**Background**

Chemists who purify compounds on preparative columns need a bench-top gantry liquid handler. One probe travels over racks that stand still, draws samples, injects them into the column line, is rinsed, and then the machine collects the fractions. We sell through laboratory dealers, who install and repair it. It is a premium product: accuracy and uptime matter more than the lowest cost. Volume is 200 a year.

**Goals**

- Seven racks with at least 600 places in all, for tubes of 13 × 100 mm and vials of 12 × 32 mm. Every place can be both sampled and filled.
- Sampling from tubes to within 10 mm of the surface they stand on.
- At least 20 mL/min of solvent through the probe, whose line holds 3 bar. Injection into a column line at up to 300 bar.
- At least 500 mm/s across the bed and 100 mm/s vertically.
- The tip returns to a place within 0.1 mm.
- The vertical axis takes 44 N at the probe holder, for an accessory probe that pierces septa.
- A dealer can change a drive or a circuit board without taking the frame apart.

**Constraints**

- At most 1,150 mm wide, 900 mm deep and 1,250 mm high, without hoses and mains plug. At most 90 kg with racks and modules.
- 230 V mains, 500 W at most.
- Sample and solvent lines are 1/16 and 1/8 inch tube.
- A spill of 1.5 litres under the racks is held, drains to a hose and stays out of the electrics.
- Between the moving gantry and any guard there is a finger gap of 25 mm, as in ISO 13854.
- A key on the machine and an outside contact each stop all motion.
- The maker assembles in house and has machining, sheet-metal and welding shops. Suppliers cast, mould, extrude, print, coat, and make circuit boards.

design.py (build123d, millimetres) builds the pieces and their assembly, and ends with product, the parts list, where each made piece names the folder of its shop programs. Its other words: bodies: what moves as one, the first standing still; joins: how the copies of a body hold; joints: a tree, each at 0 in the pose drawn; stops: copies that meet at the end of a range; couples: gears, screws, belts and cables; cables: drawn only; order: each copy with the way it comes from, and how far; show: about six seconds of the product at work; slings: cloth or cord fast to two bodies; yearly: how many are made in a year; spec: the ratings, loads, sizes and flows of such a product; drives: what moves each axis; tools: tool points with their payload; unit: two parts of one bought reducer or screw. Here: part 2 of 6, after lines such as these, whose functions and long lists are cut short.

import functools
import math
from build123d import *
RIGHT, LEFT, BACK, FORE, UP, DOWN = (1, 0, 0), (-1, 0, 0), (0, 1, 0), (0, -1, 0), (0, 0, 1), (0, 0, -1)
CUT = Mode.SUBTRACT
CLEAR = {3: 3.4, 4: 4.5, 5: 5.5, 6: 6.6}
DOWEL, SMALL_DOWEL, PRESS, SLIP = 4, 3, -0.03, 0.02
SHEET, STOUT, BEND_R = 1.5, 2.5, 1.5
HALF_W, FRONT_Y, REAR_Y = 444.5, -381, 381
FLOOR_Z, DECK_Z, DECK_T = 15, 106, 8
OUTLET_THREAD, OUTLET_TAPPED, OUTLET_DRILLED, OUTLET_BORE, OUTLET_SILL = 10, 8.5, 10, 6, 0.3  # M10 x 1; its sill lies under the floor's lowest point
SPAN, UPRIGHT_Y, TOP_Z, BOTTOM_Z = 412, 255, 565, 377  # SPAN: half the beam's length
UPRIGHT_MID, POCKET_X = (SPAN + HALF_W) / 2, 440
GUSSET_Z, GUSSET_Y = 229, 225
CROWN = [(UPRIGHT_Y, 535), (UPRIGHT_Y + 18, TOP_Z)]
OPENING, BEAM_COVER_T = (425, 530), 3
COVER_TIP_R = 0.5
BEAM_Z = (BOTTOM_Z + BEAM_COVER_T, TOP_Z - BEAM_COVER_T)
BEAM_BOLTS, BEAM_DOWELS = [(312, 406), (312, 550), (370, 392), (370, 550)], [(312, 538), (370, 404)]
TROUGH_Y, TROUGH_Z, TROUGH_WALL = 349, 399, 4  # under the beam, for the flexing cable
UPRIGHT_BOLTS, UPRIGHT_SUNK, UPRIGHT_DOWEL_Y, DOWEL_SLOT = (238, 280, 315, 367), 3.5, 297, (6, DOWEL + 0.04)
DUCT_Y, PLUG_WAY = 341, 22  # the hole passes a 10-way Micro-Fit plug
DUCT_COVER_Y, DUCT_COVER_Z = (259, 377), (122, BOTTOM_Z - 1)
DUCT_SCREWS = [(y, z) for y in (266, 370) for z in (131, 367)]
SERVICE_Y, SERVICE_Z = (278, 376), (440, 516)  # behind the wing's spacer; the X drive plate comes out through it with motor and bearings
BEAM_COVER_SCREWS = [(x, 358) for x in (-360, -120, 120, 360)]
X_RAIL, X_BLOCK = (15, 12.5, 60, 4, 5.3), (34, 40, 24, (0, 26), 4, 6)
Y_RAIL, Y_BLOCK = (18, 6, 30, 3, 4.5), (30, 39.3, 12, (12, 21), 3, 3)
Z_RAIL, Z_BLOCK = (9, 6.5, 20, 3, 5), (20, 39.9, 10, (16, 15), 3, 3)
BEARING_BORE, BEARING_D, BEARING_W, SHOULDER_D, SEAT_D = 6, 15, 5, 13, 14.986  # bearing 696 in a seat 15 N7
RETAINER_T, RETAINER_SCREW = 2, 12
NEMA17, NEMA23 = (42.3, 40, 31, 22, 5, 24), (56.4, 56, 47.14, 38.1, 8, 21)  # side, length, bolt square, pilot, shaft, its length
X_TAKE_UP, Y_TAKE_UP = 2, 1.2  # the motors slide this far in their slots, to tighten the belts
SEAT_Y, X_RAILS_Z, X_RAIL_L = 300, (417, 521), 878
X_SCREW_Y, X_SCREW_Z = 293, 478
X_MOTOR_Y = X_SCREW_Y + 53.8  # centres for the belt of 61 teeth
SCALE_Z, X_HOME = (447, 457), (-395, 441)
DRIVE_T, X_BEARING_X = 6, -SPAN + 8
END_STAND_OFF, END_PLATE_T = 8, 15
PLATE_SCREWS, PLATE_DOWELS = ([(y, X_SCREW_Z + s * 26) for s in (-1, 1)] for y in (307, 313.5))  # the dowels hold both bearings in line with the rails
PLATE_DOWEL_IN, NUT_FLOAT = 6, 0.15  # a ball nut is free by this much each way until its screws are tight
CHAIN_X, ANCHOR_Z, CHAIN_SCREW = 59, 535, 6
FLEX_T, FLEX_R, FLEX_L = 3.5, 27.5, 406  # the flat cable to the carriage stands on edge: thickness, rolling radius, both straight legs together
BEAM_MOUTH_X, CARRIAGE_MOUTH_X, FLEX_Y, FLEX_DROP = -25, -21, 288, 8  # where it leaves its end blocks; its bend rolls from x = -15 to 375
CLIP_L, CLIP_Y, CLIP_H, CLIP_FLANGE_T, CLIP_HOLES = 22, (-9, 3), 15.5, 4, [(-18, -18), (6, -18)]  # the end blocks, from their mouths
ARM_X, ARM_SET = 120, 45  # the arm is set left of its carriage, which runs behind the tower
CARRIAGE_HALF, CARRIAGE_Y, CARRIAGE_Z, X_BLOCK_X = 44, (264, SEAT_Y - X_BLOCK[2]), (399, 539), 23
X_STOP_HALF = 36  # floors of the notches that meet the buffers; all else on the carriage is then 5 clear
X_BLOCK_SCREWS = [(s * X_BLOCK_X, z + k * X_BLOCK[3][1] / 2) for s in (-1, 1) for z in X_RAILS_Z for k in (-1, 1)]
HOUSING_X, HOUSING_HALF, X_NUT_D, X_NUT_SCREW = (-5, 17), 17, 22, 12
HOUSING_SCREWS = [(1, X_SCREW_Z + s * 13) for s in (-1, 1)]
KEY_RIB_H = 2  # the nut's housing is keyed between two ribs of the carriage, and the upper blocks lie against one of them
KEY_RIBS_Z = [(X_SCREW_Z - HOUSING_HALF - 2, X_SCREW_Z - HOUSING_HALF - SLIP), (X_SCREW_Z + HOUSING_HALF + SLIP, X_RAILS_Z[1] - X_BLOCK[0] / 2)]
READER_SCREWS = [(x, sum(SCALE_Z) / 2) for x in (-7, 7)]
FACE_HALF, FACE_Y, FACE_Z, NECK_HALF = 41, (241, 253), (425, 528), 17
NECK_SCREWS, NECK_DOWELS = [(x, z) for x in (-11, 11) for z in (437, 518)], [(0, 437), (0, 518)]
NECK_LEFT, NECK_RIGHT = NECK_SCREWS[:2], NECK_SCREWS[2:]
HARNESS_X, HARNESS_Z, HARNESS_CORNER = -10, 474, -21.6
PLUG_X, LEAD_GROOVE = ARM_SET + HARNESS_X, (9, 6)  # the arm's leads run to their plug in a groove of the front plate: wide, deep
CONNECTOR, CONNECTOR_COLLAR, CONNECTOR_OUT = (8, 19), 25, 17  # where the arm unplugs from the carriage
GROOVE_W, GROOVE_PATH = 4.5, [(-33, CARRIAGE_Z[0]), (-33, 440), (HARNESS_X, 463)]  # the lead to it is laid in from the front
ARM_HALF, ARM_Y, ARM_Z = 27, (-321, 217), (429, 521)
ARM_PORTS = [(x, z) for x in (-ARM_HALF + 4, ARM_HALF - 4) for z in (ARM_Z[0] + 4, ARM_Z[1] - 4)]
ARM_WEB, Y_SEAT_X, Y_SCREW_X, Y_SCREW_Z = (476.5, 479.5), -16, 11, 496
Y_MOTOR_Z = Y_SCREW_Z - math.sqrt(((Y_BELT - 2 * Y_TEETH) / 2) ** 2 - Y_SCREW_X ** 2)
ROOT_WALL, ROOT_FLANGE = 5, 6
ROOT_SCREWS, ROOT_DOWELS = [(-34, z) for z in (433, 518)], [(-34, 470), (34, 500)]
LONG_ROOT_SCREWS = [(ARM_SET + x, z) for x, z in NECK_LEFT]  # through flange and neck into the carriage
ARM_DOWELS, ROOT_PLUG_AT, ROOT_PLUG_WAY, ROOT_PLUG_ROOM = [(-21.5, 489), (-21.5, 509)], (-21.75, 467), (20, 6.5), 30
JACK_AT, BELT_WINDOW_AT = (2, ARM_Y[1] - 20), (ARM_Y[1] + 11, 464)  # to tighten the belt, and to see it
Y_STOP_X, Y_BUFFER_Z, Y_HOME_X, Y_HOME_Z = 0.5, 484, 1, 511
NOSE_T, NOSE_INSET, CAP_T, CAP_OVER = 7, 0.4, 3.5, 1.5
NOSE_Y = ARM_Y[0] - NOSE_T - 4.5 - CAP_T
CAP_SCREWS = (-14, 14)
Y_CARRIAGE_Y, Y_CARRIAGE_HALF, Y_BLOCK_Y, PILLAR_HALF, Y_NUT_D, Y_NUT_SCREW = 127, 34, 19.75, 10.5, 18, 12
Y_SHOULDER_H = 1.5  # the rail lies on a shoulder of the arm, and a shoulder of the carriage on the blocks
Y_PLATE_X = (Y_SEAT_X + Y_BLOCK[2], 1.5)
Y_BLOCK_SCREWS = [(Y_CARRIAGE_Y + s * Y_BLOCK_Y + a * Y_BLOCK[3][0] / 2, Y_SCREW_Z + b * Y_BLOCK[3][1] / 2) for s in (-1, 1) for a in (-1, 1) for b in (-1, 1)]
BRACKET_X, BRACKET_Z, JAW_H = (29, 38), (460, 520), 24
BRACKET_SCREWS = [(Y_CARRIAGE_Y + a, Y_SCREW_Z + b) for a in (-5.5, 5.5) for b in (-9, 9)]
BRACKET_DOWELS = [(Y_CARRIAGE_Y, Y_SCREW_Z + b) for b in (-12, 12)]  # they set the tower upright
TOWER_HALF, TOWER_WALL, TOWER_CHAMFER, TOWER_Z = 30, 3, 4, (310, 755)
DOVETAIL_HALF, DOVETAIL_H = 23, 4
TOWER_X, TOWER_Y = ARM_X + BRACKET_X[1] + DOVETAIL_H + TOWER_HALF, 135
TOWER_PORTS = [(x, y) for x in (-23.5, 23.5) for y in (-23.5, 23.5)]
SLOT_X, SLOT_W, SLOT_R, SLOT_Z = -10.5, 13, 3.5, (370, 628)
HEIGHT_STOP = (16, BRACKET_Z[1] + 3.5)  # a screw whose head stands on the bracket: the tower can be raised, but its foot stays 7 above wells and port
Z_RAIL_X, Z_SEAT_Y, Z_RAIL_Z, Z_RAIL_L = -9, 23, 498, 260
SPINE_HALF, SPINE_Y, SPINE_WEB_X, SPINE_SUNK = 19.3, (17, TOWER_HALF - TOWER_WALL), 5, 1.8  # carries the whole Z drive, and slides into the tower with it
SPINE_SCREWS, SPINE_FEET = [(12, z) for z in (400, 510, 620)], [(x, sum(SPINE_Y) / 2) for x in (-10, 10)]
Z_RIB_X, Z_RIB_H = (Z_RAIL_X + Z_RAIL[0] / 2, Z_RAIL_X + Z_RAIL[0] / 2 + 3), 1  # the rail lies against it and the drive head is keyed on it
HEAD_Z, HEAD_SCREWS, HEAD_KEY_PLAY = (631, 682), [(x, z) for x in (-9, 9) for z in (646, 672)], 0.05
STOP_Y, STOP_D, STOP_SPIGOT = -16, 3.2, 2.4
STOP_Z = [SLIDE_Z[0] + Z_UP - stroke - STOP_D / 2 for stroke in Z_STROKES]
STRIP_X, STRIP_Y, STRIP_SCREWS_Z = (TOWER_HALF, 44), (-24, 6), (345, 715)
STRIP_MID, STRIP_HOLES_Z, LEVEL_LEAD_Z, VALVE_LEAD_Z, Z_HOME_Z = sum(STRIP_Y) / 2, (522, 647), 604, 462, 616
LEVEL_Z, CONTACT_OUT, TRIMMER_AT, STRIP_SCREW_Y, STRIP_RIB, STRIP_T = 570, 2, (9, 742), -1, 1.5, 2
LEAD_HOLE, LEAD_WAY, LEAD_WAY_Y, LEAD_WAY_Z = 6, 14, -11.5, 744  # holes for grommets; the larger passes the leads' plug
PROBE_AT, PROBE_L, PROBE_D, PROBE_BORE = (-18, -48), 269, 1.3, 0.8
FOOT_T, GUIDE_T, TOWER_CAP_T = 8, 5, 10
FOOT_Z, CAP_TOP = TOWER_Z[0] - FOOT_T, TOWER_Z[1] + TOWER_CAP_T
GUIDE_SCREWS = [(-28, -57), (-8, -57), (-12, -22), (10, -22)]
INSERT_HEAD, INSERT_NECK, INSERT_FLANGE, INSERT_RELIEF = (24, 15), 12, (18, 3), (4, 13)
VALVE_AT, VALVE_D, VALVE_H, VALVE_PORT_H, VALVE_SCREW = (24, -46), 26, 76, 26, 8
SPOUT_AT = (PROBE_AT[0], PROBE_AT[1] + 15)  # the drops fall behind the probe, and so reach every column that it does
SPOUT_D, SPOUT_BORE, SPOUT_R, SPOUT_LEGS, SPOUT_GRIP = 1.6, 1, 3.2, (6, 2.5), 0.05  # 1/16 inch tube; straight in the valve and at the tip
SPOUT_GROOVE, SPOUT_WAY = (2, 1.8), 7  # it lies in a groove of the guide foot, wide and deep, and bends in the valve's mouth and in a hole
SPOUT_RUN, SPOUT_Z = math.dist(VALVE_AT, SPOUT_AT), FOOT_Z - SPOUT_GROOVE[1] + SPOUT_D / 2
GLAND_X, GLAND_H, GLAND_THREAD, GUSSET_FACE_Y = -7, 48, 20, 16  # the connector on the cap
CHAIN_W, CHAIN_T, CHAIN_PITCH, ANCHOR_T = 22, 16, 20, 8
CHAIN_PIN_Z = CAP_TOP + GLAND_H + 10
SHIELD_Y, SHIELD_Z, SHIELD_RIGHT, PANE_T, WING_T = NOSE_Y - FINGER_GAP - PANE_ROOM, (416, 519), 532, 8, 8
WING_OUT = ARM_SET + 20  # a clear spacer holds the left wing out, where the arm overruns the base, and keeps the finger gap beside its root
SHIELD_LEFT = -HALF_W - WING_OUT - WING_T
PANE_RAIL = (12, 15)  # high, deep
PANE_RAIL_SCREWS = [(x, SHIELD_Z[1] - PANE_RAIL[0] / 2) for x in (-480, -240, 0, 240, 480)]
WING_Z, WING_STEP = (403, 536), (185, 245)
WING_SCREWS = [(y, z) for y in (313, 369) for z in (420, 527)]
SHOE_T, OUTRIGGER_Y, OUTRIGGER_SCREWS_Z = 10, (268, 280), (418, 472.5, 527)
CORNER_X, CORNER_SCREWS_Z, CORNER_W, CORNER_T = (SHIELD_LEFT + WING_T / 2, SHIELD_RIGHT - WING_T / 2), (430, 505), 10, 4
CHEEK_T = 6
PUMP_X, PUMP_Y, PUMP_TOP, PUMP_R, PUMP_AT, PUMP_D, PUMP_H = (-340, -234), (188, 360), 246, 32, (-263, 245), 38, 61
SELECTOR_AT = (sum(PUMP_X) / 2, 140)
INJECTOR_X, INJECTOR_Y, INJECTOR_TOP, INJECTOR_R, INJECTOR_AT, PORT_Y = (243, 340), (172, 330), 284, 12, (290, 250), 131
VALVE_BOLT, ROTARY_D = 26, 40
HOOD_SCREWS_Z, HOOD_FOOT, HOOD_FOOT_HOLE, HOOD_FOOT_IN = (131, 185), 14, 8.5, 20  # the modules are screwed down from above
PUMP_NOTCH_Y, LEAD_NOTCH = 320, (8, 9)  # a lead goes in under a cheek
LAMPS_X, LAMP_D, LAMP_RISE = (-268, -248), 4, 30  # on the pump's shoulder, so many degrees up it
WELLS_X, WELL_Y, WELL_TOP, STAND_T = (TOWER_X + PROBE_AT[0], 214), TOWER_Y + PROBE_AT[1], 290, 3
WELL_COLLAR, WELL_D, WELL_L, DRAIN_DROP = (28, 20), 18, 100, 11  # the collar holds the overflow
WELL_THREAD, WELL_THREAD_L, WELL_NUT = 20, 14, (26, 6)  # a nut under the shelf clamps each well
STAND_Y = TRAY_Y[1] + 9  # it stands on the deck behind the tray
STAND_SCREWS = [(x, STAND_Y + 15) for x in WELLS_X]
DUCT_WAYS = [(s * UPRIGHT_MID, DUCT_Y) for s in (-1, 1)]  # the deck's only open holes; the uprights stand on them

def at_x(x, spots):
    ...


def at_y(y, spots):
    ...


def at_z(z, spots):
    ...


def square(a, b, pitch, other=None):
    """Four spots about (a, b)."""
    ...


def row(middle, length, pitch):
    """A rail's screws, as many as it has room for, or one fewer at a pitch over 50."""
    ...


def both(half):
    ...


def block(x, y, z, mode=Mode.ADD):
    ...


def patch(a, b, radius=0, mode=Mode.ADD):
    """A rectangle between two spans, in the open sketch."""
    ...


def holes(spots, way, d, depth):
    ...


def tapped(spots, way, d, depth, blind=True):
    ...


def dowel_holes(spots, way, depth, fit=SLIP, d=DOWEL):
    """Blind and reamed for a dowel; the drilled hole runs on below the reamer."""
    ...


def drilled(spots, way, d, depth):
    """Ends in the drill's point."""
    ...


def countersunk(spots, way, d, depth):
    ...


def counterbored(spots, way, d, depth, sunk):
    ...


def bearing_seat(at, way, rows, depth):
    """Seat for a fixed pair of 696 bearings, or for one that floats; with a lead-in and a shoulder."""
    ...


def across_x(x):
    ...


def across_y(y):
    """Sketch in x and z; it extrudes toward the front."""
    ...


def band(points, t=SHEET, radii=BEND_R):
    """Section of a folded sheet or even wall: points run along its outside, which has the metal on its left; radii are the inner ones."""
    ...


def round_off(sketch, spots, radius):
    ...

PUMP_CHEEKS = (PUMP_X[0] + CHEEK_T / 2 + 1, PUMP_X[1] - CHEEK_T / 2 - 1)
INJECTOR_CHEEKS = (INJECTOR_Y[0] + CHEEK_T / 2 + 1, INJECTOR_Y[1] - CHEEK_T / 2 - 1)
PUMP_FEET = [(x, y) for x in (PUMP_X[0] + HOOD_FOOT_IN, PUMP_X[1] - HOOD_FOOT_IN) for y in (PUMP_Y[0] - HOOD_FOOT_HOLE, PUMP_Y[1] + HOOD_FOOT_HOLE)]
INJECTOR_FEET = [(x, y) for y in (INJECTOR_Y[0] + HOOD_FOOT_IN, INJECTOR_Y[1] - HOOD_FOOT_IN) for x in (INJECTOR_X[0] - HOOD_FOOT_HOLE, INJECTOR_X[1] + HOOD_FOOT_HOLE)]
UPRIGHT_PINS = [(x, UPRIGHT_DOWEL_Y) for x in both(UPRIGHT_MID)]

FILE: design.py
# ---- Gantry

def make_right_upright():
    thick = HALF_W - SPAN
    with BuildPart() as upright:
        with BuildSketch(across_x(SPAN)) as side:
            knee = (GUSSET_Y, GUSSET_Z - 34)
            Polygon((GUSSET_Y, DECK_Z), (REAR_Y, DECK_Z), (REAR_Y, TOP_Z), *CROWN[::-1], (UPRIGHT_Y, GUSSET_Z), knee, align=None)
            round_off(side, [*CROWN, (REAR_Y, TOP_Z), knee, (UPRIGHT_Y, GUSSET_Z)], 15)
        extrude(amount=thick)
        fillet([e for e in upright.faces().sort_by(Axis.X)[-1].edges() if e.center().Z > DECK_Z + 1], 5)
        with BuildSketch(across_x(SPAN)) as room:  # for the carriage, the drive and the harness
            front, back, low, top = CARRIAGE_Y[0] - 3, SEAT_Y + 3, BEAM_Z[0] + 2, CARRIAGE_Z[1] + 3
            Polygon((front, top), (front, low + 15), (front + 14, low), (back, low), (back, top), align=None)
            patch((SEAT_Y, REAR_Y - 4), (X_SCREW_Z - 38, X_SCREW_Z + 38))
            patch((DUCT_Y - 18, DUCT_Y + 18), (300, X_SCREW_Z))
            patch((DUCT_COVER_Y[0] + 13, DUCT_Y + 18), (DUCT_COVER_Z[0] + 14, DUCT_COVER_Z[1] - 16))
            fillet(room.vertices(), 5.5)
        extrude(amount=POCKET_X - SPAN, mode=CUT)
        with BuildSketch(across_x(SPAN)):
            patch(DUCT_COVER_Y, DUCT_COVER_Z, 5.5)
        extrude(amount=BEAM_COVER_T, mode=CUT)
        with BuildSketch(across_x(SPAN)):
            patch(SERVICE_Y, SERVICE_Z, 5.5)
        extrude(amount=thick, mode=CUT)
        tapped(at_x(SPAN + BEAM_COVER_T, DUCT_SCREWS), RIGHT, 3, 7)
        counterbored(at_x(HALF_W, BEAM_BOLTS), LEFT, 6, thick, 7)
        tapped(at_x(HALF_W, WING_SCREWS), LEFT, 4, 10)
        tapped([(UPRIGHT_MID, y, DECK_Z) for y in UPRIGHT_BOLTS], UP, 6, 14)
        dowel_holes(at_z(DECK_Z, UPRIGHT_PINS[1:]), UP, 8, PRESS)
        dowel_holes(at_x(SPAN, BEAM_DOWELS), RIGHT, 8, PRESS)
        holes(at_z(DECK_Z, DUCT_WAYS[1:]), UP, PLUG_WAY, 34)
    return upright.part


def make_left_upright():
    with BuildPart() as upright:
        add(mirror(make_right_upright(), about=Plane.YZ, mode=Mode.PRIVATE))
    return upright.part


def make_duct_cover():  # for the right upright; turned over for the left
    with BuildPart() as cover:
        with BuildSketch(Plane.YZ):
            RectangleRounded(DUCT_COVER_Y[1] - DUCT_COVER_Y[0] - 0.6, DUCT_COVER_Z[1] - DUCT_COVER_Z[0] - 0.6, 5.5)
        extrude(amount=BEAM_COVER_T)
        countersunk([(0, y - sum(DUCT_COVER_Y) / 2, z - sum(DUCT_COVER_Z) / 2) for y, z in DUCT_SCREWS], RIGHT, 3, BEAM_COVER_T)
    return cover.part


X_RAIL_SCREWS = [(x, z) for z in X_RAILS_Z for x in row(0, X_RAIL_L, X_RAIL[2])]
ANCHOR_SCREWS = [(CHAIN_X + x, ANCHOR_Z) for x in (-20, 20)]
CHAIN_REAR_SCREWS, CHAIN_TOP_SCREWS = [(CHAIN_X + x, ANCHOR_Z + 15) for x in both(CHAIN_SCREW)], [(GLAND_X + x, CHAIN_PIN_Z) for x in both(CHAIN_SCREW)]
BEAM_MOUTH, CARRIAGE_MOUTH = (BEAM_MOUTH_X, FLEX_Y + 2 * FLEX_R, TROUGH_Z), (CARRIAGE_MOUTH_X, FLEX_Y, CARRIAGE_Z[0])
clip_screws = lambda mouth: [(mouth[0] + x, mouth[1] + y, mouth[2]) for x, y in CLIP_HOLES]


def beam_section():
    """Closed box with two rail seats, a channel for the ball screw and a trough for the flexing cable."""
    channel_y, wall = X_SCREW_Y + HOUSING_HALF + 4, 3.5
    with BuildSketch() as void:
        patch((SEAT_Y + 4, REAR_Y - wall), (BEAM_Z[0] + 4, BEAM_Z[1] - 4))
        patch((SEAT_Y, channel_y + wall), (X_SCREW_Z - 33, X_SCREW_Z + 33), mode=CUT)
        for z in X_RAILS_Z:
            patch((SEAT_Y, SEAT_Y + 10), (z - 10, z + 10), mode=CUT)
        patch((REAR_Y - 7, REAR_Y), (ANCHOR_Z - 6, TOP_Z), mode=CUT)
        patch((SEAT_Y, TROUGH_Y + TROUGH_WALL), (BOTTOM_Z, TROUGH_Z + TROUGH_WALL), mode=CUT)
        for y, z in BEAM_BOLTS + BEAM_DOWELS:
            patch((y - 7, REAR_Y) if y > DUCT_Y else (SEAT_Y, y + 7), (z - 7, TOP_Z) if z > X_SCREW_Z else (BOTTOM_Z, z + 7), mode=CUT)
        fillet(void.vertices(), 1.5)
    with BuildSketch() as section:
        patch((SEAT_Y, REAR_Y), BEAM_Z)
        patch((SEAT_Y - 5, channel_y), (X_SCREW_Z - 19, X_SCREW_Z + 19), 2, CUT)
        patch((SEAT_Y - 5, TROUGH_Y), (BOTTOM_Z, TROUGH_Z), 1.5, CUT)
        for z in X_RAILS_Z:  # shoulders under the rails
            patch((SEAT_Y - 2, SEAT_Y), (z - X_RAIL[0] / 2 - 4, z - X_RAIL[0] / 2))
        add(void.sketch, mode=CUT)
    return section.sketch


def make_x_beam():
    with BuildPart() as beam:
        extrude(Plane.YZ * beam_section(), amount=SPAN, both=True)
        for x, way in ((-SPAN, RIGHT), (SPAN, LEFT)):
            tapped(at_x(x, BEAM_BOLTS), way, 6, 17)
            dowel_holes(at_x(x, BEAM_DOWELS), way, 10)
            tapped(at_x(x, PLATE_SCREWS), way, 5, 12)
            dowel_holes(at_x(x, PLATE_DOWELS), way, PLATE_DOWEL_IN, PRESS, SMALL_DOWEL)
        tapped(at_y(SEAT_Y, X_RAIL_SCREWS), BACK, 4, 10, blind=False)
        tapped(at_y(SEAT_Y, [X_HOME]), BACK, 5, 4, blind=False)
        tapped(clip_screws(BEAM_MOUTH), UP, 3, TROUGH_WALL, blind=False)
        tapped(at_z(BEAM_Z[1], BEAM_COVER_SCREWS), DOWN, 3, 4, blind=False)
        tapped(at_z(BEAM_Z[0], BEAM_COVER_SCREWS), UP, 3, 4, blind=False)
        tapped(at_y(REAR_Y, ANCHOR_SCREWS), FORE, 4, 7, blind=False)
        holes([(CHAIN_X, REAR_Y, ANCHOR_Z - 45)], FORE, PLUG_WAY, 3.5)
    return beam.part


def cover_section(points, radii):
    """An even wall; the die rounds both its tips."""
    with BuildSketch() as section:
        add(band(points, BEAM_COVER_T, radii))
        fillet(section.edges().filter_by(lambda edge: abs(edge.length - BEAM_COVER_T) < 0.001).vertices(), COVER_TIP_R)
    return section.face()


def top_cover_section():
    return cover_section([(REAR_Y, TOP_Z), *CROWN[::-1], (UPRIGHT_Y, OPENING[1])], (12, 6))


def lower_cover_section():
    return cover_section([(UPRIGHT_Y, OPENING[0]), (UPRIGHT_Y, BOTTOM_Z), (REAR_Y, BOTTOM_Z)], 33)


def make_top_cover():
    with BuildPart() as cover:
        extrude(Plane.YZ * top_cover_section(), amount=SPAN - 0.5, both=True)
        countersunk(at_z(TOP_Z, BEAM_COVER_SCREWS), DOWN, 3, BEAM_COVER_T)
    return cover.part


def make_lower_cover():
    with BuildPart() as cover:
        extrude(Plane.YZ * lower_cover_section(), amount=SPAN - 0.5, both=True)
        countersunk(at_z(BOTTOM_Z, BEAM_COVER_SCREWS), UP, 3, BEAM_COVER_T)
    return cover.part


def plate_outline(back):
    """The part of an end plate that carries the X screw's bearing, its two screws and its two dowels."""
    with BuildSketch() as outline:
        patch((X_SCREW_Y - 13, SEAT_Y + 5), (X_SCREW_Z - 17, X_SCREW_Z + 17))
        patch((SEAT_Y + 1, back), (X_SCREW_Z - 33, X_SCREW_Z + 33))
        fillet(outline.vertices(), 3.5)
    return outline.sketch


X_RETAINER_SCREWS = [(X_SCREW_Y, X_SCREW_Z + s * RETAINER_SCREW) for s in (-1, 1)]
X_MOTOR_SCREWS = square(X_MOTOR_Y, X_SCREW_Z, NEMA23[2])


def make_x_drive_plate():
    thick = X_BEARING_X + SPAN + DRIVE_T
    with BuildPart() as plate:
        extrude(across_x(-SPAN) * plate_outline(REAR_Y - 5.5), amount=-DRIVE_T)
        with BuildSketch(across_x(-SPAN)):  # the bearings' boss reaches into the beam's channel
            patch((X_SCREW_Y - 13, X_SCREW_Y + 13), (X_SCREW_Z - 17, X_SCREW_Z + 17), 3.5)
        extrude(amount=X_BEARING_X + SPAN)
        bearing_seat((X_BEARING_X, X_SCREW_Y, X_SCREW_Z), LEFT, 2, thick)
        holes([(-SPAN - DRIVE_T, X_SCREW_Y, X_SCREW_Z)], RIGHT, 17, 2.5)
        tapped(at_x(X_BEARING_X, X_RETAINER_SCREWS), LEFT, 3, 7)
        with BuildSketch(across_x(-SPAN)):  # NEMA 23 pilot and bolt square, slotted along the belt
            with Locations((X_MOTOR_Y, X_SCREW_Z)):
                SlotCenterToCenter(X_TAKE_UP, NEMA23[3] + 0.1)
            with Locations(*X_MOTOR_SCREWS):
                SlotCenterToCenter(X_TAKE_UP, CLEAR[4])
        extrude(amount=-DRIVE_T, mode=CUT)
        holes(at_x(-SPAN, PLATE_SCREWS), LEFT, CLEAR[5], DRIVE_T)
        holes(at_x(-SPAN, PLATE_DOWELS), LEFT, SMALL_DOWEL + SLIP, DRIVE_T)
    return plate.part


def make_x_end_plate():
    """Stands off the beam on two feet, so that the ball nut is clear of it when the buffer is squeezed."""
    seat = SPAN + END_STAND_OFF
    with BuildPart() as plate:
        extrude(across_x(SPAN) * plate_outline(SEAT_Y + 19), amount=END_PLATE_T)
        block((SPAN, seat), (CARRIAGE_Y[1], DUCT_Y), (X_SCREW_Z - 21, X_SCREW_Z + 21), CUT)
        bearing_seat((seat, X_SCREW_Y, X_SCREW_Z), RIGHT, 1, END_PLATE_T - END_STAND_OFF)
        holes(at_x(SPAN, PLATE_SCREWS), RIGHT, CLEAR[5], END_PLATE_T)
        dowel_holes(at_x(SPAN, PLATE_DOWELS), RIGHT, 6, SLIP, SMALL_DOWEL)
    return plate.part


def make_bearing_retainer():
    with BuildPart() as retainer:
        with BuildSketch():
            Circle(9.5)
            SlotCenterToCenter(2 * RETAINER_SCREW, 7.5)
            Circle(SHOULDER_D / 2, mode=CUT)
        extrude(amount=RETAINER_T)
        holes([(x, 0, 0) for x in both(RETAINER_SCREW)], UP, CLEAR[3], RETAINER_T)
    return retainer.part


def make_chain_anchor():
    with BuildPart() as anchor:
        with BuildSketch(across_y(REAR_Y + ANCHOR_T)):
            patch((CHAIN_X - 27, CHAIN_X + 27), (ANCHOR_Z - 10, ANCHOR_Z + 24), 4)
        extrude(amount=ANCHOR_T)
        counterbored(at_y(REAR_Y + ANCHOR_T, ANCHOR_SCREWS), FORE, 4, ANCHOR_T, 4)
        tapped(at_y(REAR_Y + ANCHOR_T, CHAIN_REAR_SCREWS), FORE, 4, ANCHOR_T, blind=False)
    return anchor.part


# ---- Shield

def make_shield_pane():
    with BuildPart() as pane:
        block((SHIELD_LEFT, SHIELD_RIGHT), (SHIELD_Y - PANE_T, SHIELD_Y), SHIELD_Z)
        holes([(x, SHIELD_Y, z) for x in CORNER_X for z in CORNER_SCREWS_Z], FORE, CLEAR[3], PANE_T)
        holes(at_y(SHIELD_Y, PANE_RAIL_SCREWS), FORE, CLEAR[3], PANE_T)
    return pane.part


def make_pane_rail():
    """Keeps the pane from bowing toward the arm; it lies between the corner strips."""
    front, ends = SHIELD_Y - PANE_T, CORNER_W / 2 + 1
    with BuildPart() as rail:
        block((CORNER_X[0] + ends, CORNER_X[1] - ends), (front - PANE_RAIL[1], front), (SHIELD_Z[1] - PANE_RAIL[0], SHIELD_Z[1]))
        chamfer(rail.edges().filter_by(Axis.X).group_by(Axis.Y)[0], 1)
        tapped(at_y(front, PANE_RAIL_SCREWS), FORE, 3, 9)
    return rail.part


def wing(x, back, screws):
    with BuildPart() as part:
        with BuildSketch(across_x(x - WING_T / 2)) as side:
            steps = [(WING_STEP[0], SHIELD_Z[0]), (WING_STEP[1], WING_Z[0])]
            Polygon((SHIELD_Y, SHIELD_Z[0]), *steps, (back, WING_Z[0]), (back, WING_Z[1]), (WING_STEP[1], WING_Z[1]), (SHIELD_Y, SHIELD_Z[1]), align=None)
            round_off(side, steps, 20)
        extrude(amount=WING_T)
        holes(at_x(x - WING_T / 2, screws), RIGHT, CLEAR[4], WING_T)
        tapped([(x, SHIELD_Y, z) for z in CORNER_SCREWS_Z], BACK, 3, 15)
    return part.part


OUTRIGGER_SCREWS = [(sum(OUTRIGGER_Y) / 2, z) for z in OUTRIGGER_SCREWS_Z]


def make_left_wing():
    return wing(CORNER_X[0], REAR_Y - 3, WING_SCREWS)


def make_wing_spacer():
    """Carries the left wing, and closes the window over the X belt."""
    with BuildPart() as spacer:
        with BuildSketch(across_x(-HALF_W)):
            patch((SERVICE_Y[0] - 4, REAR_Y - 3), (WING_Z[0] + 6, WING_Z[1]), 3)
        extrude(amount=-WING_OUT)
        holes(at_x(-HALF_W, WING_SCREWS), LEFT, CLEAR[4], WING_OUT)
    return spacer.part


def make_right_wing():
    return wing(CORNER_X[1], OUTRIGGER_Y[1] + 4, OUTRIGGER_SCREWS)


def make_corner_strip():
    with BuildPart() as strip:
        block(both(CORNER_W / 2), (-CORNER_T, 0), SHIELD_Z)
        countersunk([(0, -CORNER_T, z) for z in CORNER_SCREWS_Z], BACK, 3, CORNER_T)
    return strip.part


def make_shield_shoe():
    with BuildPart() as shoe:
        with BuildSketch(across_x(HALF_W)):
            patch((OUTRIGGER_Y[0] - 4, REAR_Y - 3), (WING_Z[0] + 6, WING_Z[1]), 3)
        extrude(amount=SHOE_T)
        counterbored(at_x(HALF_W + SHOE_T, WING_SCREWS), LEFT, 4, SHOE_T, 5)
        countersunk(at_x(HALF_W, OUTRIGGER_SCREWS), RIGHT, 4, SHOE_T)
    return shoe.part


def make_shield_outrigger():
    """Holds the right wing out, where the tower overruns the base."""
    ends = (HALF_W + SHOE_T, SHIELD_RIGHT - WING_T)
    with BuildPart() as plate:
        block(ends, OUTRIGGER_Y, (WING_Z[0] + 5, WING_Z[1]))
        tapped(at_x(ends[0], OUTRIGGER_SCREWS), RIGHT, 4, 12)
        tapped(at_x(ends[1], OUTRIGGER_SCREWS), LEFT, 4, 12)
    return plate.part


# ---- Liquid modules

def hood_section(span, top, radii):
    foot = DECK_Z + SHEET
    return band([(span[1] + HOOD_FOOT, foot), (span[1], foot), (span[1], top), (span[0], top), (span[0], foot), (span[0] - HOOD_FOOT, foot)], SHEET, (BEND_R, *radii, BEND_R))


def cheek_outline(span, top, radii, notch):
    """It hangs in the hood, just clear of the deck, so that a leak runs out to the gutter."""
    with BuildSketch() as outline:
        inner = (span[0] + SHEET, span[1] - SHEET)
        patch(inner, (DECK_Z + 0.5, top - SHEET))
        for edge, radius in zip(inner[::-1], radii):
            round_off(outline, [(edge, top - SHEET)], radius + 0.5)
        with Locations((notch, DECK_Z)):
            SlotOverall(2 * LEAD_NOTCH[1], LEAD_NOTCH[0], rotation=90, mode=CUT)
    return outline.sketch


PUMP_RADII, INJECTOR_RADII = (BEND_R, PUMP_R), (INJECTOR_R, INJECTOR_R)
LAMPS = [Pos(x, PUMP_Y[0] + PUMP_R + SHEET, PUMP_TOP - PUMP_R - SHEET) * Rot(90 - LAMP_RISE, 0, 0) * Pos(0, 0, PUMP_R + SHEET) for x in LAMPS_X]
PUMP_SCREWS = [(PUMP_AT[0] + x, PUMP_AT[1] + y) for x, y in ((-17, 19), (17, 19), (-26, -6))]
SELECTOR_SCREWS = [(SELECTOR_AT[0] + x, SELECTOR_AT[1]) for x in both(VALVE_BOLT)]
INJECTOR_SCREWS = [(INJECTOR_AT[0] + x, INJECTOR_AT[1]) for x in both(VALVE_BOLT)]


def make_pump_hood():
    with BuildPart() as hood:
        extrude(across_x(PUMP_X[0]) * hood_section(PUMP_Y, PUMP_TOP, PUMP_RADII), amount=PUMP_X[1] - PUMP_X[0])
        holes([(x, PUMP_Y[0], z) for x in PUMP_CHEEKS for z in HOOD_SCREWS_Z], BACK, CLEAR[3], PUMP_Y[1] - PUMP_Y[0])
        holes(at_z(DECK_Z, PUMP_FEET), UP, CLEAR[4], SHEET)
        with Locations(*LAMPS):
            Cylinder(LAMP_D / 2 + 0.1, 4 * SHEET, mode=CUT)  # each lamp is bonded in with sealant
        holes(at_z(PUMP_TOP, [PUMP_AT]), DOWN, PUMP_D + 1, SHEET)
        holes(at_z(PUMP_TOP, PUMP_SCREWS), DOWN, CLEAR[3], SHEET)
        holes(at_y(PUMP_Y[0], [SELECTOR_AT]), BACK, ROTARY_D + 1, SHEET)
        holes(at_y(PUMP_Y[0], SELECTOR_SCREWS), BACK, CLEAR[4], SHEET)
    return hood.part

def make_pump_cheek():
    with BuildPart() as cheek:
        extrude(Plane.YZ * cheek_outline(PUMP_Y, PUMP_TOP, PUMP_RADII, PUMP_NOTCH_Y), amount=CHEEK_T / 2, both=True)
        tapped([(0, PUMP_Y[0] + SHEET, z) for z in HOOD_SCREWS_Z], BACK, 3, 8)
        tapped([(0, PUMP_Y[1] - SHEET, z) for z in HOOD_SCREWS_Z], FORE, 3, 8)
    return cheek.part


def make_injector_hood():
    with BuildPart() as hood:
        extrude(across_y(INJECTOR_Y[1]) * hood_section(INJECTOR_X, INJECTOR_TOP, INJECTOR_RADII), amount=INJECTOR_Y[1] - INJECTOR_Y[0])
        holes([(INJECTOR_X[0], y, z) for y in INJECTOR_CHEEKS for z in HOOD_SCREWS_Z], RIGHT, CLEAR[3], INJECTOR_X[1] - INJECTOR_X[0])
        holes(at_z(DECK_Z, INJECTOR_FEET), UP, CLEAR[4], SHEET)
    return hood.part


def make_injector_back():
    with BuildPart() as cheek:
        extrude(Plane.XZ * cheek_outline(INJECTOR_X, INJECTOR_TOP, INJECTOR_RADII, sum(INJECTOR_X) / 2), amount=CHEEK_T / 2, both=True)
        tapped([(INJECTOR_X[0] + SHEET, 0, z) for z in HOOD_SCREWS_Z], RIGHT, 3, 8)
        tapped([(INJECTOR_X[1] - SHEET, 0, z) for z in HOOD_SCREWS_Z], LEFT, 3, 8)
    return cheek.part


def make_injector_face():
    with BuildPart() as cheek:
        add(make_injector_back())
        holes(at_y(-CHEEK_T / 2, [INJECTOR_AT]), BACK, ROTARY_D + 1, CHEEK_T)
        holes(at_y(-CHEEK_T / 2, INJECTOR_SCREWS), BACK, CLEAR[4], CHEEK_T)
    return cheek.part


def make_rinse_stand():
    shelf, foot = WELL_TOP - WELL_COLLAR[1], DECK_Z + STAND_T
    with BuildPart() as stand:
        with BuildSketch(across_x(WELLS_X[0] - WELL_COLLAR[0] / 2)):
            add(band([(STAND_Y + 26, foot), (STAND_Y, foot), (STAND_Y, shelf), (WELL_Y - 16, shelf)], STAND_T, STAND_T))
        extrude(amount=WELLS_X[1] - WELLS_X[0] + WELL_COLLAR[0])
        holes([(x, WELL_Y, shelf) for x in WELLS_X], DOWN, WELL_THREAD + 0.4, STAND_T)
        holes(at_z(DECK_Z, STAND_SCREWS), UP, CLEAR[4], STAND_T)
    return stand.part


def turned(profile):
    """A solid of revolution about z, from (diameter, z) corners."""
    with BuildPart() as part:
        with BuildSketch(Plane.XZ):
            Polygon(*[(d / 2, z) for d, z in profile], align=None)
        revolve(axis=Axis.Z)
    return part.part


WELL_THREAD_Z = (-WELL_COLLAR[1] - WELL_THREAD_L, -WELL_COLLAR[1] - 2.3)
WELL_OUTSIDE = [(5, -WELL_L - 12), (6, -WELL_L - 11), (6, -WELL_L), (WELL_D - 2, -WELL_L), (WELL_D, 1 - WELL_L), (WELL_D, WELL_THREAD_Z[0] - 1), (WELL_THREAD, WELL_THREAD_Z[0]),
                (WELL_THREAD, -WELL_COLLAR[1]), (WELL_COLLAR[0], -WELL_COLLAR[1]), (WELL_COLLAR[0], -1), (WELL_COLLAR[0] - 2, 0)]
WELL_BORES = [(12, WELL_L - 10), (3, 22)]  # bath, and the inlet from below
DRAIN_AT, DRAIN_TAPPED = (0, WELL_COLLAR[0] / 2, -DRAIN_DROP), 11  # the overflow, M10 x 1 for the same hose tail as the tray's


def make_rinse_well():
    tip = (0, 0, WELL_OUTSIDE[0][1])
    with BuildPart() as well:
        add(turned([(0, tip[2]), *WELL_OUTSIDE, (0, 0)]))
        drilled([(0, 0, 0)], DOWN, *WELL_BORES[0])
        holes([tip], UP, *WELL_BORES[1])
        tapped([DRAIN_AT], FORE, OUTLET_THREAD, DRAIN_TAPPED, blind=False)
    return well.part


# ---- X carriage and Y arm, each across from its own middle

def make_x_carriage():
    thick = CARRIAGE_Y[1] - CARRIAGE_Y[0]
    with BuildPart() as plate:
        with BuildSketch(across_y(CARRIAGE_Y[1])):
            patch(both(CARRIAGE_HALF), CARRIAGE_Z, 3)
            for s in (-1, 1):
                patch((s * X_STOP_HALF, s * (CARRIAGE_HALF + 10)), (X_SCREW_Z - 12, X_SCREW_Z + 12), 5.5, CUT)
        extrude(amount=thick)
        for rib in KEY_RIBS_Z:
            block(both(CARRIAGE_HALF), (CARRIAGE_Y[1], CARRIAGE_Y[1] + KEY_RIB_H), rib)
        with BuildSketch(across_y(CARRIAGE_Y[0])):  # the lead's groove, and the seat of its connector
            for a, b in zip(GROOVE_PATH, GROOVE_PATH[1:]):
                SlotCenterPoint((Vector(a) + Vector(b)) / 2, b, GROOVE_W)
            with Locations((HARNESS_X, HARNESS_Z)):
                RectangleRounded(CONNECTOR[0] + 0.4, CONNECTOR_COLLAR + 0.4, 2.2)
        extrude(amount=-GROOVE_W, mode=CUT)
        counterbored(at_y(CARRIAGE_Y[0], X_BLOCK_SCREWS + HOUSING_SCREWS), BACK, 4, thick, 4.5)
        counterbored(at_y(CARRIAGE_Y[0], READER_SCREWS), BACK, 3, thick, 4.5)
        tapped(at_y(CARRIAGE_Y[0], NECK_SCREWS), BACK, 5, thick, blind=False)
        holes(at_y(CARRIAGE_Y[0], NECK_DOWELS), BACK, DOWEL + PRESS, thick)
        tapped(clip_screws(CARRIAGE_MOUTH), UP, 3, 7.5)
    return plate.part


X_NUT_SCREWS = square(X_SCREW_Y, X_SCREW_Z, 2 * X_NUT_SCREW)


def make_x_nut_housing():
    with BuildPart() as housing:
        block(HOUSING_X, (CARRIAGE_Y[1], X_SCREW_Y + HOUSING_HALF), (X_SCREW_Z - HOUSING_HALF, X_SCREW_Z + HOUSING_HALF))
        holes([(HOUSING_X[1], X_SCREW_Y, X_SCREW_Z)], LEFT, X_NUT_D + 2 * NUT_FLOAT, HOUSING_X[1] - HOUSING_X[0])
        tapped(at_x(HOUSING_X[1], X_NUT_SCREWS), LEFT, 3, 7)
        tapped(at_y(CARRIAGE_Y[1], HOUSING_SCREWS), BACK, 4, 9.5)
    return housing.part


def make_x_front_plate():
    """Stands in front of the beam's covers and, at the left end, of the upright; only its neck passes between the covers."""
    deep, on_neck = CARRIAGE_Y[0] - FACE_Y[0], lambda spots: [(ARM_SET + x, z) for x, z in spots]
    with BuildPart() as plate:
        with BuildSketch(across_y(FACE_Y[1])):
            patch((-FACE_HALF, ARM_SET + NECK_HALF + 4), FACE_Z, 2)
        extrude(amount=FACE_Y[1] - FACE_Y[0])
        with BuildSketch(across_y(CARRIAGE_Y[0])):
            patch((ARM_SET - NECK_HALF, ARM_SET + NECK_HALF), (OPENING[0] + 3, OPENING[1] - 3), 2)
        extrude(amount=CARRIAGE_Y[0] - FACE_Y[1])
        with BuildSketch(across_y(FACE_Y[0] + 8)):  # room for the Y screw's pulley and the harness
            with Locations((Y_SCREW_X, Y_SCREW_Z)):
                Circle(10)
            patch((HARNESS_CORNER - 4, 0), (HARNESS_Z - 14, HARNESS_Z + 14), 4)
        extrude(amount=8, mode=CUT)
        with BuildSketch(across_y(FACE_Y[0])):
            patch((HARNESS_CORNER, PLUG_X), (HARNESS_Z - LEAD_GROOVE[0] / 2, HARNESS_Z + LEAD_GROOVE[0] / 2))
        extrude(amount=-LEAD_GROOVE[1], mode=CUT)
        with BuildSketch(across_y(CARRIAGE_Y[0])):  # the connector looks through it
            with Locations((PLUG_X, HARNESS_Z)):
                RectangleRounded(CONNECTOR[0] + 0.4, CONNECTOR[1] + 0.4, 3.2)
        extrude(amount=deep, mode=CUT)
        counterbored(at_y(FACE_Y[0], on_neck(NECK_RIGHT)), BACK, 5, deep, 8)
        holes(at_y(FACE_Y[0], LONG_ROOT_SCREWS), BACK, CLEAR[5], deep)
        dowel_holes(at_y(CARRIAGE_Y[0], on_neck(NECK_DOWELS)), FORE, 9)
        tapped(at_y(FACE_Y[0], ROOT_SCREWS), BACK, 5, FACE_Y[1] - FACE_Y[0], blind=False)
        holes(at_y(FACE_Y[0], ROOT_DOWELS[:1]), BACK, DOWEL + PRESS, FACE_Y[1] - FACE_Y[0])
        holes(at_y(FACE_Y[0], ROOT_DOWELS[1:]), BACK, DOWEL + PRESS, deep)
    return plate.part


Y_MOTOR_SCREWS = square(0, Y_MOTOR_Z, NEMA17[2])
Y_BELT_LEAN = math.degrees(math.atan2(Y_SCREW_Z - Y_MOTOR_Z, Y_SCREW_X))
Y_RETAINER_SCREWS = [(Y_SCREW_X, Y_SCREW_Z + s * RETAINER_SCREW) for s in (-1, 1)]
Y_RAIL_L = ARM_Y[1] - ARM_Y[0] - 1
Y_RAIL_SCREWS = [(y, Y_SCREW_Z) for y in row(sum(ARM_Y) / 2, Y_RAIL_L, Y_RAIL[2])]


def make_arm_root():
    """Carries the Y motor and the screw's bearings; the belt runs in its hollow."""
    deep, shoulder = FACE_Y[0] - ARM_Y[1], 2 * BEARING_W + 1.5
    plug_left, plug_z = ROOT_PLUG_AT[0] - ROOT_PLUG_WAY[1] / 2, [ROOT_PLUG_AT[1] + z for z in both(ROOT_PLUG_ROOM / 2)]
    with BuildPart() as root:
        with BuildSketch(across_y(FACE_Y[0])):
            patch(both(ARM_HALF), ARM_Z, 2)
        extrude(amount=deep)
        with BuildSketch(across_y(FACE_Y[0])):
            patch(both(FACE_HALF), FACE_Z, 2)
        extrude(amount=ROOT_FLANGE)
        with BuildSketch(across_y(FACE_Y[0])) as hollow:
            patch((-10, Y_SCREW_X + 10), (Y_MOTOR_Z, Y_SCREW_Z + 10.5))
            patch((-10, Y_SCREW_X - 2), (Y_MOTOR_Z, Y_HOME_Z + 5))
            patch((plug_left, 0), (Y_MOTOR_Z, plug_z[1]))  # opens into the plug's pocket round a full radius
            fillet(hollow.vertices(), 4.5)
        extrude(amount=deep - shoulder, mode=CUT)
        with BuildSketch(across_y(FACE_Y[0])):
            patch(both(19.5), (Y_MOTOR_Z - 19.5, Y_MOTOR_Z + 19.5), 4.5)
            patch((plug_left, -10), plug_z, 4.5)
        extrude(amount=deep - ROOT_WALL, mode=CUT)
        bearing_seat((Y_SCREW_X, ARM_Y[1], Y_SCREW_Z), BACK, 2, shoulder)
        tapped(at_y(ARM_Y[1], Y_RETAINER_SCREWS), BACK, 3, 7)
        tapped([(Y_HOME_X, ARM_Y[1], Y_HOME_Z)], BACK, 5, shoulder, blind=False)
        with BuildSketch(across_y(ARM_Y[1])):  # NEMA 17 pilot and bolt square, slotted along the belt
            with Locations((0, Y_MOTOR_Z)):
                SlotCenterToCenter(Y_TAKE_UP, NEMA17[3] + 0.1, rotation=Y_BELT_LEAN)
            with Locations(*Y_MOTOR_SCREWS):
                SlotCenterToCenter(Y_TAKE_UP, CLEAR[3], rotation=Y_BELT_LEAN)
            with Locations(ROOT_PLUG_AT):  # passes the motor's plug
                SlotOverall(*ROOT_PLUG_WAY, rotation=90)
        extrude(amount=-ROOT_WALL, mode=CUT)
        dowel_holes(at_y(ARM_Y[1], ARM_DOWELS), BACK, 8, PRESS)
        counterbored(at_y(FACE_Y[0], ARM_PORTS), FORE, 4, deep, 4.5)
        holes(at_y(FACE_Y[0], ROOT_SCREWS + LONG_ROOT_SCREWS), FORE, CLEAR[5], ROOT_FLANGE)
        holes(at_y(FACE_Y[0], ROOT_DOWELS), FORE, DOWEL + SLIP, ROOT_FLANGE)
        holes([(ARM_HALF, ARM_Y[1] + 10, Y_MOTOR_Z)], LEFT, 4.5, 8)  # way for the key to the motor's pulley
        holes(at_x(ARM_HALF, [BELT_WINDOW_AT]), LEFT, 10, 8)
    return root.part


def arm_section():
    """A closed cell for stiffness and the motor, under a cell that opens toward the tower."""
    wall, port = 3, 3.7
    with BuildSketch() as section:
        patch(both(ARM_HALF), ARM_Z, 2)
        patch(both(ARM_HALF - wall), (ARM_Z[0] + wall, ARM_WEB[0]), 1, CUT)
        patch((Y_SEAT_X, ARM_HALF - 8), (ARM_WEB[1], ARM_Z[1] - 4), 1, CUT)
        patch((0, ARM_HALF + 1), (ARM_WEB[1], ARM_Z[1] - 8.5), mode=CUT)
        patch((Y_SEAT_X, Y_SEAT_X + Y_SHOULDER_H), (ARM_WEB[1], Y_SCREW_Z - Y_RAIL[0] / 2))
        with Locations(*[(x, z) for x, z in ARM_PORTS if z < Y_MOTOR_Z]):
            Circle(port)
    return section.sketch


def make_y_arm():
    with BuildPart() as arm:
        extrude(across_y(ARM_Y[1]) * arm_section(), amount=ARM_Y[1] - ARM_Y[0])
        tapped(at_y(ARM_Y[0], ARM_PORTS), BACK, 4, 12)
        tapped(at_y(ARM_Y[1], ARM_PORTS), FORE, 4, 12)
        tapped(at_x(Y_SEAT_X, Y_RAIL_SCREWS), LEFT, 3, 6.5)
        dowel_holes(at_y(ARM_Y[0], ARM_DOWELS), BACK, 10)
        dowel_holes(at_y(ARM_Y[1], ARM_DOWELS), FORE, 10)
        tapped(at_z(ARM_WEB[1], [JACK_AT]), DOWN, 3, ARM_WEB[1] - ARM_WEB[0], blind=False)
        holes(at_z(ARM_Z[1], [JACK_AT]), DOWN, CLEAR[4], 4)  # way for the jack screw and its key
    return arm.part


def make_nose_plate():
    with BuildPart() as plate:
        with BuildSketch(across_y(ARM_Y[0])):
            patch(both(ARM_HALF - NOSE_INSET), (ARM_Z[0] + NOSE_INSET, ARM_Z[1] - NOSE_INSET), 2.5)
        extrude(amount=NOSE_T)
        bearing_seat((Y_SCREW_X, ARM_Y[0], Y_SCREW_Z), FORE, 1, NOSE_T)
        holes(at_y(ARM_Y[0], ARM_PORTS), FORE, CLEAR[4], NOSE_T)
        holes(at_y(ARM_Y[0], ARM_DOWELS), FORE, DOWEL + PRESS, NOSE_T)
        tapped([(x, ARM_Y[0] - NOSE_T / 2, ARM_Z[0] + NOSE_INSET) for x in CAP_SCREWS], UP, 3, 8)
    return plate.part


def make_nose_cap():
    with BuildPart() as cap:
        with BuildSketch(across_y(ARM_Y[0])):
            patch(both(ARM_HALF + CAP_OVER), (ARM_Z[0] - CAP_OVER, ARM_Z[1] + CAP_OVER), 4)
        extrude(amount=ARM_Y[0] - NOSE_Y)
        fillet(cap.faces().sort_by(Axis.Y)[0].edges(), 2)
        with BuildSketch(across_y(ARM_Y[0])):
            patch(both(ARM_HALF - NOSE_INSET / 2), (ARM_Z[0] + NOSE_INSET, ARM_Z[1] - NOSE_INSET / 2), 2.2)
        extrude(amount=ARM_Y[0] - NOSE_Y - CAP_T, mode=CUT)
        holes([(x, ARM_Y[0] - NOSE_T / 2, ARM_Z[0] - CAP_OVER) for x in CAP_SCREWS], UP, CLEAR[3], CAP_OVER + 1)
    return cap.part


Y_NUT_SCREWS = [(Y_SCREW_X, Y_SCREW_Z + s * Y_NUT_SCREW) for s in (-1, 1)]


def make_y_carriage():
    ends, top = (Y_CARRIAGE_Y - Y_CARRIAGE_HALF, Y_CARRIAGE_Y + Y_CARRIAGE_HALF), Y_SCREW_Z + 18
    with BuildPart() as carriage:
        block(Y_PLATE_X, ends, (Y_SCREW_Z - 15, top))
        block((Y_PLATE_X[0] - Y_SHOULDER_H, Y_PLATE_X[0]), ends, (Y_SCREW_Z + Y_BLOCK[0] / 2, top))
        block((Y_PLATE_X[1], BRACKET_X[0]), (Y_CARRIAGE_Y - PILLAR_HALF, Y_CARRIAGE_Y + PILLAR_HALF), (Y_SCREW_Z - 15, Y_SCREW_Z + 15))
        holes(at_x(Y_PLATE_X[1], Y_BLOCK_SCREWS), LEFT, CLEAR[3], Y_PLATE_X[1] - Y_PLATE_X[0])
        holes([(Y_SCREW_X, Y_CARRIAGE_Y - PILLAR_HALF, Y_SCREW_Z)], BACK, Y_NUT_D + 2 * NUT_FLOAT, 2 * PILLAR_HALF)
        tapped(at_y(Y_CARRIAGE_Y - PILLAR_HALF, Y_NUT_SCREWS), BACK, 3, 7)
        tapped(at_x(BRACKET_X[0], BRACKET_SCREWS), LEFT, 4, 8.5)
        dowel_holes(at_x(BRACKET_X[0], BRACKET_DOWELS), LEFT, 6, PRESS, SMALL_DOWEL)
    return carriage.part


JAW_X, JAW_FACE = sum(BRACKET_X) / 2, TOWER_Y - DOVETAIL_HALF - 8


def make_tower_bracket():
    """Its rear hook and the jaw in front grip the tower's dovetail."""
    seat, tip, heel = BRACKET_X[1], BRACKET_X[1] + DOVETAIL_H - 0.5, TOWER_Y + DOVETAIL_HALF
    front = TOWER_Y - DOVETAIL_HALF + 1
    with BuildPart() as bracket:
        with BuildSketch(Plane.XY.offset(BRACKET_Z[0])):
            Polygon((BRACKET_X[0], front), (seat, front), (seat, heel), (tip - 0.5, heel - (tip - 0.5 - seat)), (tip, heel - (tip - 0.5 - seat)), (tip, heel + 7), (BRACKET_X[0], heel + 7), align=None)
        extrude(amount=BRACKET_Z[1] - BRACKET_Z[0])
        counterbored(at_x(seat, BRACKET_SCREWS), LEFT, 4, seat - BRACKET_X[0], 4.5)
        holes(at_x(seat, BRACKET_DOWELS), LEFT, SMALL_DOWEL + SLIP, seat - BRACKET_X[0])
        tapped([(JAW_X, front, Y_SCREW_Z)], BACK, 4, 13)
    return bracket.part


def make_clamp_jaw():
    seat, tip, toe = BRACKET_X[1], BRACKET_X[1] + DOVETAIL_H - 0.5, TOWER_Y - DOVETAIL_HALF
    with BuildPart() as jaw:
        with BuildSketch(Plane.XY.offset(Y_SCREW_Z - JAW_H / 2)) as plan:
            Polygon((BRACKET_X[0], JAW_FACE), (tip, JAW_FACE), (tip, toe + tip - seat), (seat, toe), (BRACKET_X[0] + 3.5, toe), (BRACKET_X[0] + 1.5, toe + 1), (BRACKET_X[0], toe + 1), align=None)
            round_off(plan, [(seat, toe), (BRACKET_X[0] + 3.5, toe)], 3.2)
        extrude(amount=JAW_H)
        holes([(JAW_X, JAW_FACE, Y_SCREW_Z)], BACK, CLEAR[4], 10)
    return jaw.part


# ---- Z tower, about its own axis

Z_RAIL_SCREWS = [(Z_RAIL_X, z) for z in row(Z_RAIL_Z, Z_RAIL_L, Z_RAIL[2])]
RIB_TAPS = at_x(-TOWER_HALF - DOVETAIL_H, [*[(STOP_Y, z) for z in STOP_Z], HEIGHT_STOP])


def tower_outline():
    with BuildSketch() as outline:
        Rectangle(2 * TOWER_HALF, 2 * TOWER_HALF)
        chamfer(outline.vertices(), TOWER_CHAMFER)
    return outline.sketch


def tower_section():
    inner, left = TOWER_HALF - TOWER_WALL, -TOWER_HALF
    with BuildSketch() as void:
        patch(both(inner), both(inner))
        patch((inner - STRIP_RIB, inner), (STRIP_SCREW_Y - 2.5, STRIP_SCREW_Y + 3.5), mode=CUT)
        with Locations(*[(math.copysign(29, x), math.copysign(29, y)) for x, y in TOWER_PORTS]):
            RectangleRounded(19, 19, 4, mode=CUT)
    with BuildSketch() as section:
        add(tower_outline())
        for s in (-1, 1):  # two ribs form the dovetail
            corners = [(left, s * 12), (left - DOVETAIL_H, s * 13), (left - DOVETAIL_H, s * (DOVETAIL_HALF - 1)), (left - DOVETAIL_H + 1, s * (DOVETAIL_HALF - 1)), (left, s * (DOVETAIL_HALF - DOVETAIL_H))]
            Polygon(*corners[::-s], align=None)
            with Locations((s * 21, -TOWER_HALF)):  # fine flutes in the front face, near its edges
                Circle(0.7, mode=CUT)
        add(void.sketch, mode=CUT)
    return section.sketch


def make_tower_housing():
    with BuildPart() as housing:
        extrude(Pos(0, 0, TOWER_Z[0]) * tower_section(), amount=TOWER_Z[1] - TOWER_Z[0])
        with BuildSketch(across_y(-TOWER_HALF + TOWER_WALL)):
            patch((SLOT_X - SLOT_W / 2, SLOT_X + SLOT_W / 2), SLOT_Z, SLOT_R)
        extrude(amount=TOWER_WALL, mode=CUT)
        tapped(at_z(TOWER_Z[0], TOWER_PORTS), UP, 4, 12)
        tapped(at_z(TOWER_Z[1], TOWER_PORTS), DOWN, 4, 12)
        holes(at_y(TOWER_HALF, SPINE_SCREWS), FORE, CLEAR[4], TOWER_WALL)
        tapped([(TOWER_HALF, STRIP_SCREW_Y, z) for z in STRIP_SCREWS_Z], LEFT, 3, TOWER_WALL + STRIP_RIB, blind=False)
        tapped([(TOWER_HALF, STRIP_MID, Z_HOME_Z)], LEFT, 5, TOWER_WALL, blind=False)
        holes([(TOWER_HALF, LEAD_WAY_Y, LEAD_WAY_Z)], LEFT, LEAD_WAY, TOWER_WALL)
        holes(at_y(-TOWER_HALF, [TRIMMER_AT]), BACK, 5.5, TOWER_WALL)  # to set the level sensing
        tapped(RIB_TAPS, RIGHT, 4, TOWER_WALL + DOVETAIL_H, blind=False)
        holes([(TOWER_HALF, STOP_Y, z) for z in STOP_Z], LEFT, STOP_SPIGOT + 0.2, TOWER_WALL)
    return housing.part


def make_z_spine():
    """The rail stands on its boss and the drive head on its web, both against its rib; between the two the block can't leave the rail."""
    boss = Z_RAIL_Z - Z_RAIL_L / 2
    with BuildPart() as spine:
        with BuildSketch(across_y(SPINE_Y[1])) as back:
            patch(both(SPINE_HALF), (TOWER_Z[0], HEAD_Z[1]))
            chamfer(back.vertices().group_by(Axis.Y)[-1], 3)  # lead-in to the tower
        extrude(amount=SPINE_Y[1] - Z_SEAT_Y)
        with BuildSketch(across_y(Z_SEAT_Y)) as web:
            patch(both(SPINE_HALF), (TOWER_Z[0], boss))
            patch((SPINE_WEB_X, SPINE_HALF), (TOWER_Z[0], HEAD_Z[0]))
            round_off(web, [(SPINE_WEB_X, boss)], 3.5)
        extrude(amount=Z_SEAT_Y - SPINE_Y[0])
        block(Z_RIB_X, (Z_SEAT_Y - Z_RIB_H, Z_SEAT_Y), (boss + 8, HEAD_Z[1]))
        counterbored(at_y(SPINE_Y[1], Z_RAIL_SCREWS + HEAD_SCREWS), FORE, 3, SPINE_Y[1] - Z_SEAT_Y, SPINE_SUNK)
        tapped(at_y(SPINE_Y[1], SPINE_SCREWS), FORE, 4, SPINE_Y[1] - SPINE_Y[0], blind=False)
        tapped(at_z(TOWER_Z[0], SPINE_FEET), UP, 4, 10)
    return spine.part


STOP_PIN = [(STOP_SPIGOT - 0.8, 0), (STOP_SPIGOT, 0.4), (STOP_SPIGOT, TOWER_WALL), (STOP_D, TOWER_WALL), (STOP_D, 56.6), (4, 57), (4, 63.6), (STOP_D, 64)]
STOP_SOCKET = (2, 2)  # across flats, deep


def make_stop_pin():
    """Screws through one wall of the tower until its shoulder is tight on the other."""
    with BuildPart() as pin:
        add(turned([(0, 0), *STOP_PIN, (0, STOP_PIN[-1][1])]))
        drilled([(0, 0, STOP_PIN[-1][1])], DOWN, STOP_SOCKET[0], STOP_SOCKET[1] + 1)
        with BuildSketch(Plane.XY.offset(STOP_PIN[-1][1])):
            RegularPolygon(STOP_SOCKET[0] / 2 + 0.02, 6, major_radius=False)
        extrude(amount=-STOP_SOCKET[1], mode=CUT)
    return pin.part


def strip_section():
    return band([(STRIP_X[0], STRIP_Y[0]), (STRIP_X[1], STRIP_Y[0]), (STRIP_X[1], STRIP_Y[1]), (STRIP_X[0], STRIP_Y[1])], STRIP_T, STRIP_T)


def make_routing_strip():
    with BuildPart() as strip:
        extrude(Pos(0, 0, TOWER_Z[0]) * strip_section(), amount=TOWER_Z[1] - TOWER_Z[0])
        holes([(STRIP_X[1], STRIP_SCREW_Y, z) for z in STRIP_SCREWS_Z], LEFT, CLEAR[3], STRIP_T)
        holes([(STRIP_X[1], STRIP_MID, z) for z in (VALVE_LEAD_Z, LEVEL_LEAD_Z)], LEFT, LEAD_HOLE, STRIP_T)
        holes([(STRIP_X[0] + 5, STRIP_Y[0], z) for z in STRIP_HOLES_Z], BACK, 4.5, STRIP_T)
    return strip.part


def make_tower_foot():
    """Closes the tower, carries the spine, steadies the Z screw, and forks round the guide insert."""
    with BuildPart() as foot:
        with BuildSketch(Plane.XY.offset(FOOT_Z)) as plan:
            add(tower_outline())
            left, right, front = -TOWER_HALF - 2, PROBE_AT[0] + 14, PROBE_AT[1] - 13
            Polygon((left, front), (right, front), (right, -TOWER_HALF + 10), (-TOWER_HALF, -TOWER_HALF + 10), (left, -TOWER_HALF), align=None)
            round_off(plan, [(left, front), (right, front), (right, -TOWER_HALF)], 3.5)
            with Locations((PROBE_AT[0], PROBE_AT[1] - 10)):
                SlotCenterToCenter(20, INSERT_NECK + 0.2, rotation=90, mode=CUT)
        extrude(amount=FOOT_T)
        bearing_seat((0, 0, TOWER_Z[0]), DOWN, 1, FOOT_T)
        countersunk(at_z(FOOT_Z, TOWER_PORTS), UP, 4, FOOT_T)
        counterbored(at_z(FOOT_Z, SPINE_FEET), UP, 4, FOOT_T, 4.5)
        tapped(at_z(FOOT_Z, GUIDE_SCREWS), UP, 3, FOOT_T, blind=False)
    return foot.part


VALVE_SCREWS = [(VALVE_AT[0], VALVE_AT[1] + y) for y in both(VALVE_SCREW)]


def make_guide_foot():
    with BuildPart() as foot:
        with BuildSketch(Plane.XY.offset(FOOT_Z)) as plan:
            front, right = PROBE_AT[1] - 14, VALVE_AT[0] + 16
            patch((-TOWER_HALF - 3, right), (front, -16))
            round_off(plan, [(right, front), (right, -16)], 16)
            round_off(plan, [(-TOWER_HALF - 3, front), (-TOWER_HALF - 3, -16)], 5)
        extrude(amount=-GUIDE_T)
        holes(at_z(FOOT_Z, [PROBE_AT]), DOWN, INSERT_FLANGE[0] + 0.1, INSERT_FLANGE[1])
        holes(at_z(FOOT_Z, [PROBE_AT, SPOUT_AT]), DOWN, SPOUT_WAY, GUIDE_T)
        with BuildSketch(Plane.XY.offset(FOOT_Z)):
            SlotCenterPoint((Vector(VALVE_AT) + Vector(SPOUT_AT)) / 2, VALVE_AT, SPOUT_GROOVE[0])
        extrude(amount=-SPOUT_GROOVE[1], mode=CUT)
        countersunk(at_z(FOOT_Z - GUIDE_T, GUIDE_SCREWS + VALVE_SCREWS), UP, 3, GUIDE_T)
    return foot.part


def make_spout():
    """Pushed into the fraction valve's outlet, and shut in by the guide foot. It runs along +x at z = 0."""
    top, tip = SPOUT_R + SPOUT_LEGS[0], -SPOUT_R - SPOUT_LEGS[1]
    with BuildPart() as spout:
        with BuildLine(Plane.XZ) as path:
            FilletPolyline((0, top), (0, 0), (SPOUT_RUN, 0), (SPOUT_RUN, tip), radius=SPOUT_R)
        with BuildSketch(Plane.XY.offset(top)):
            Circle(SPOUT_D / 2)
            Circle(SPOUT_BORE / 2, mode=CUT)
        sweep(path=path.line)
    return spout.part


INSERT_TOP = FOOT_T + INSERT_HEAD[1]
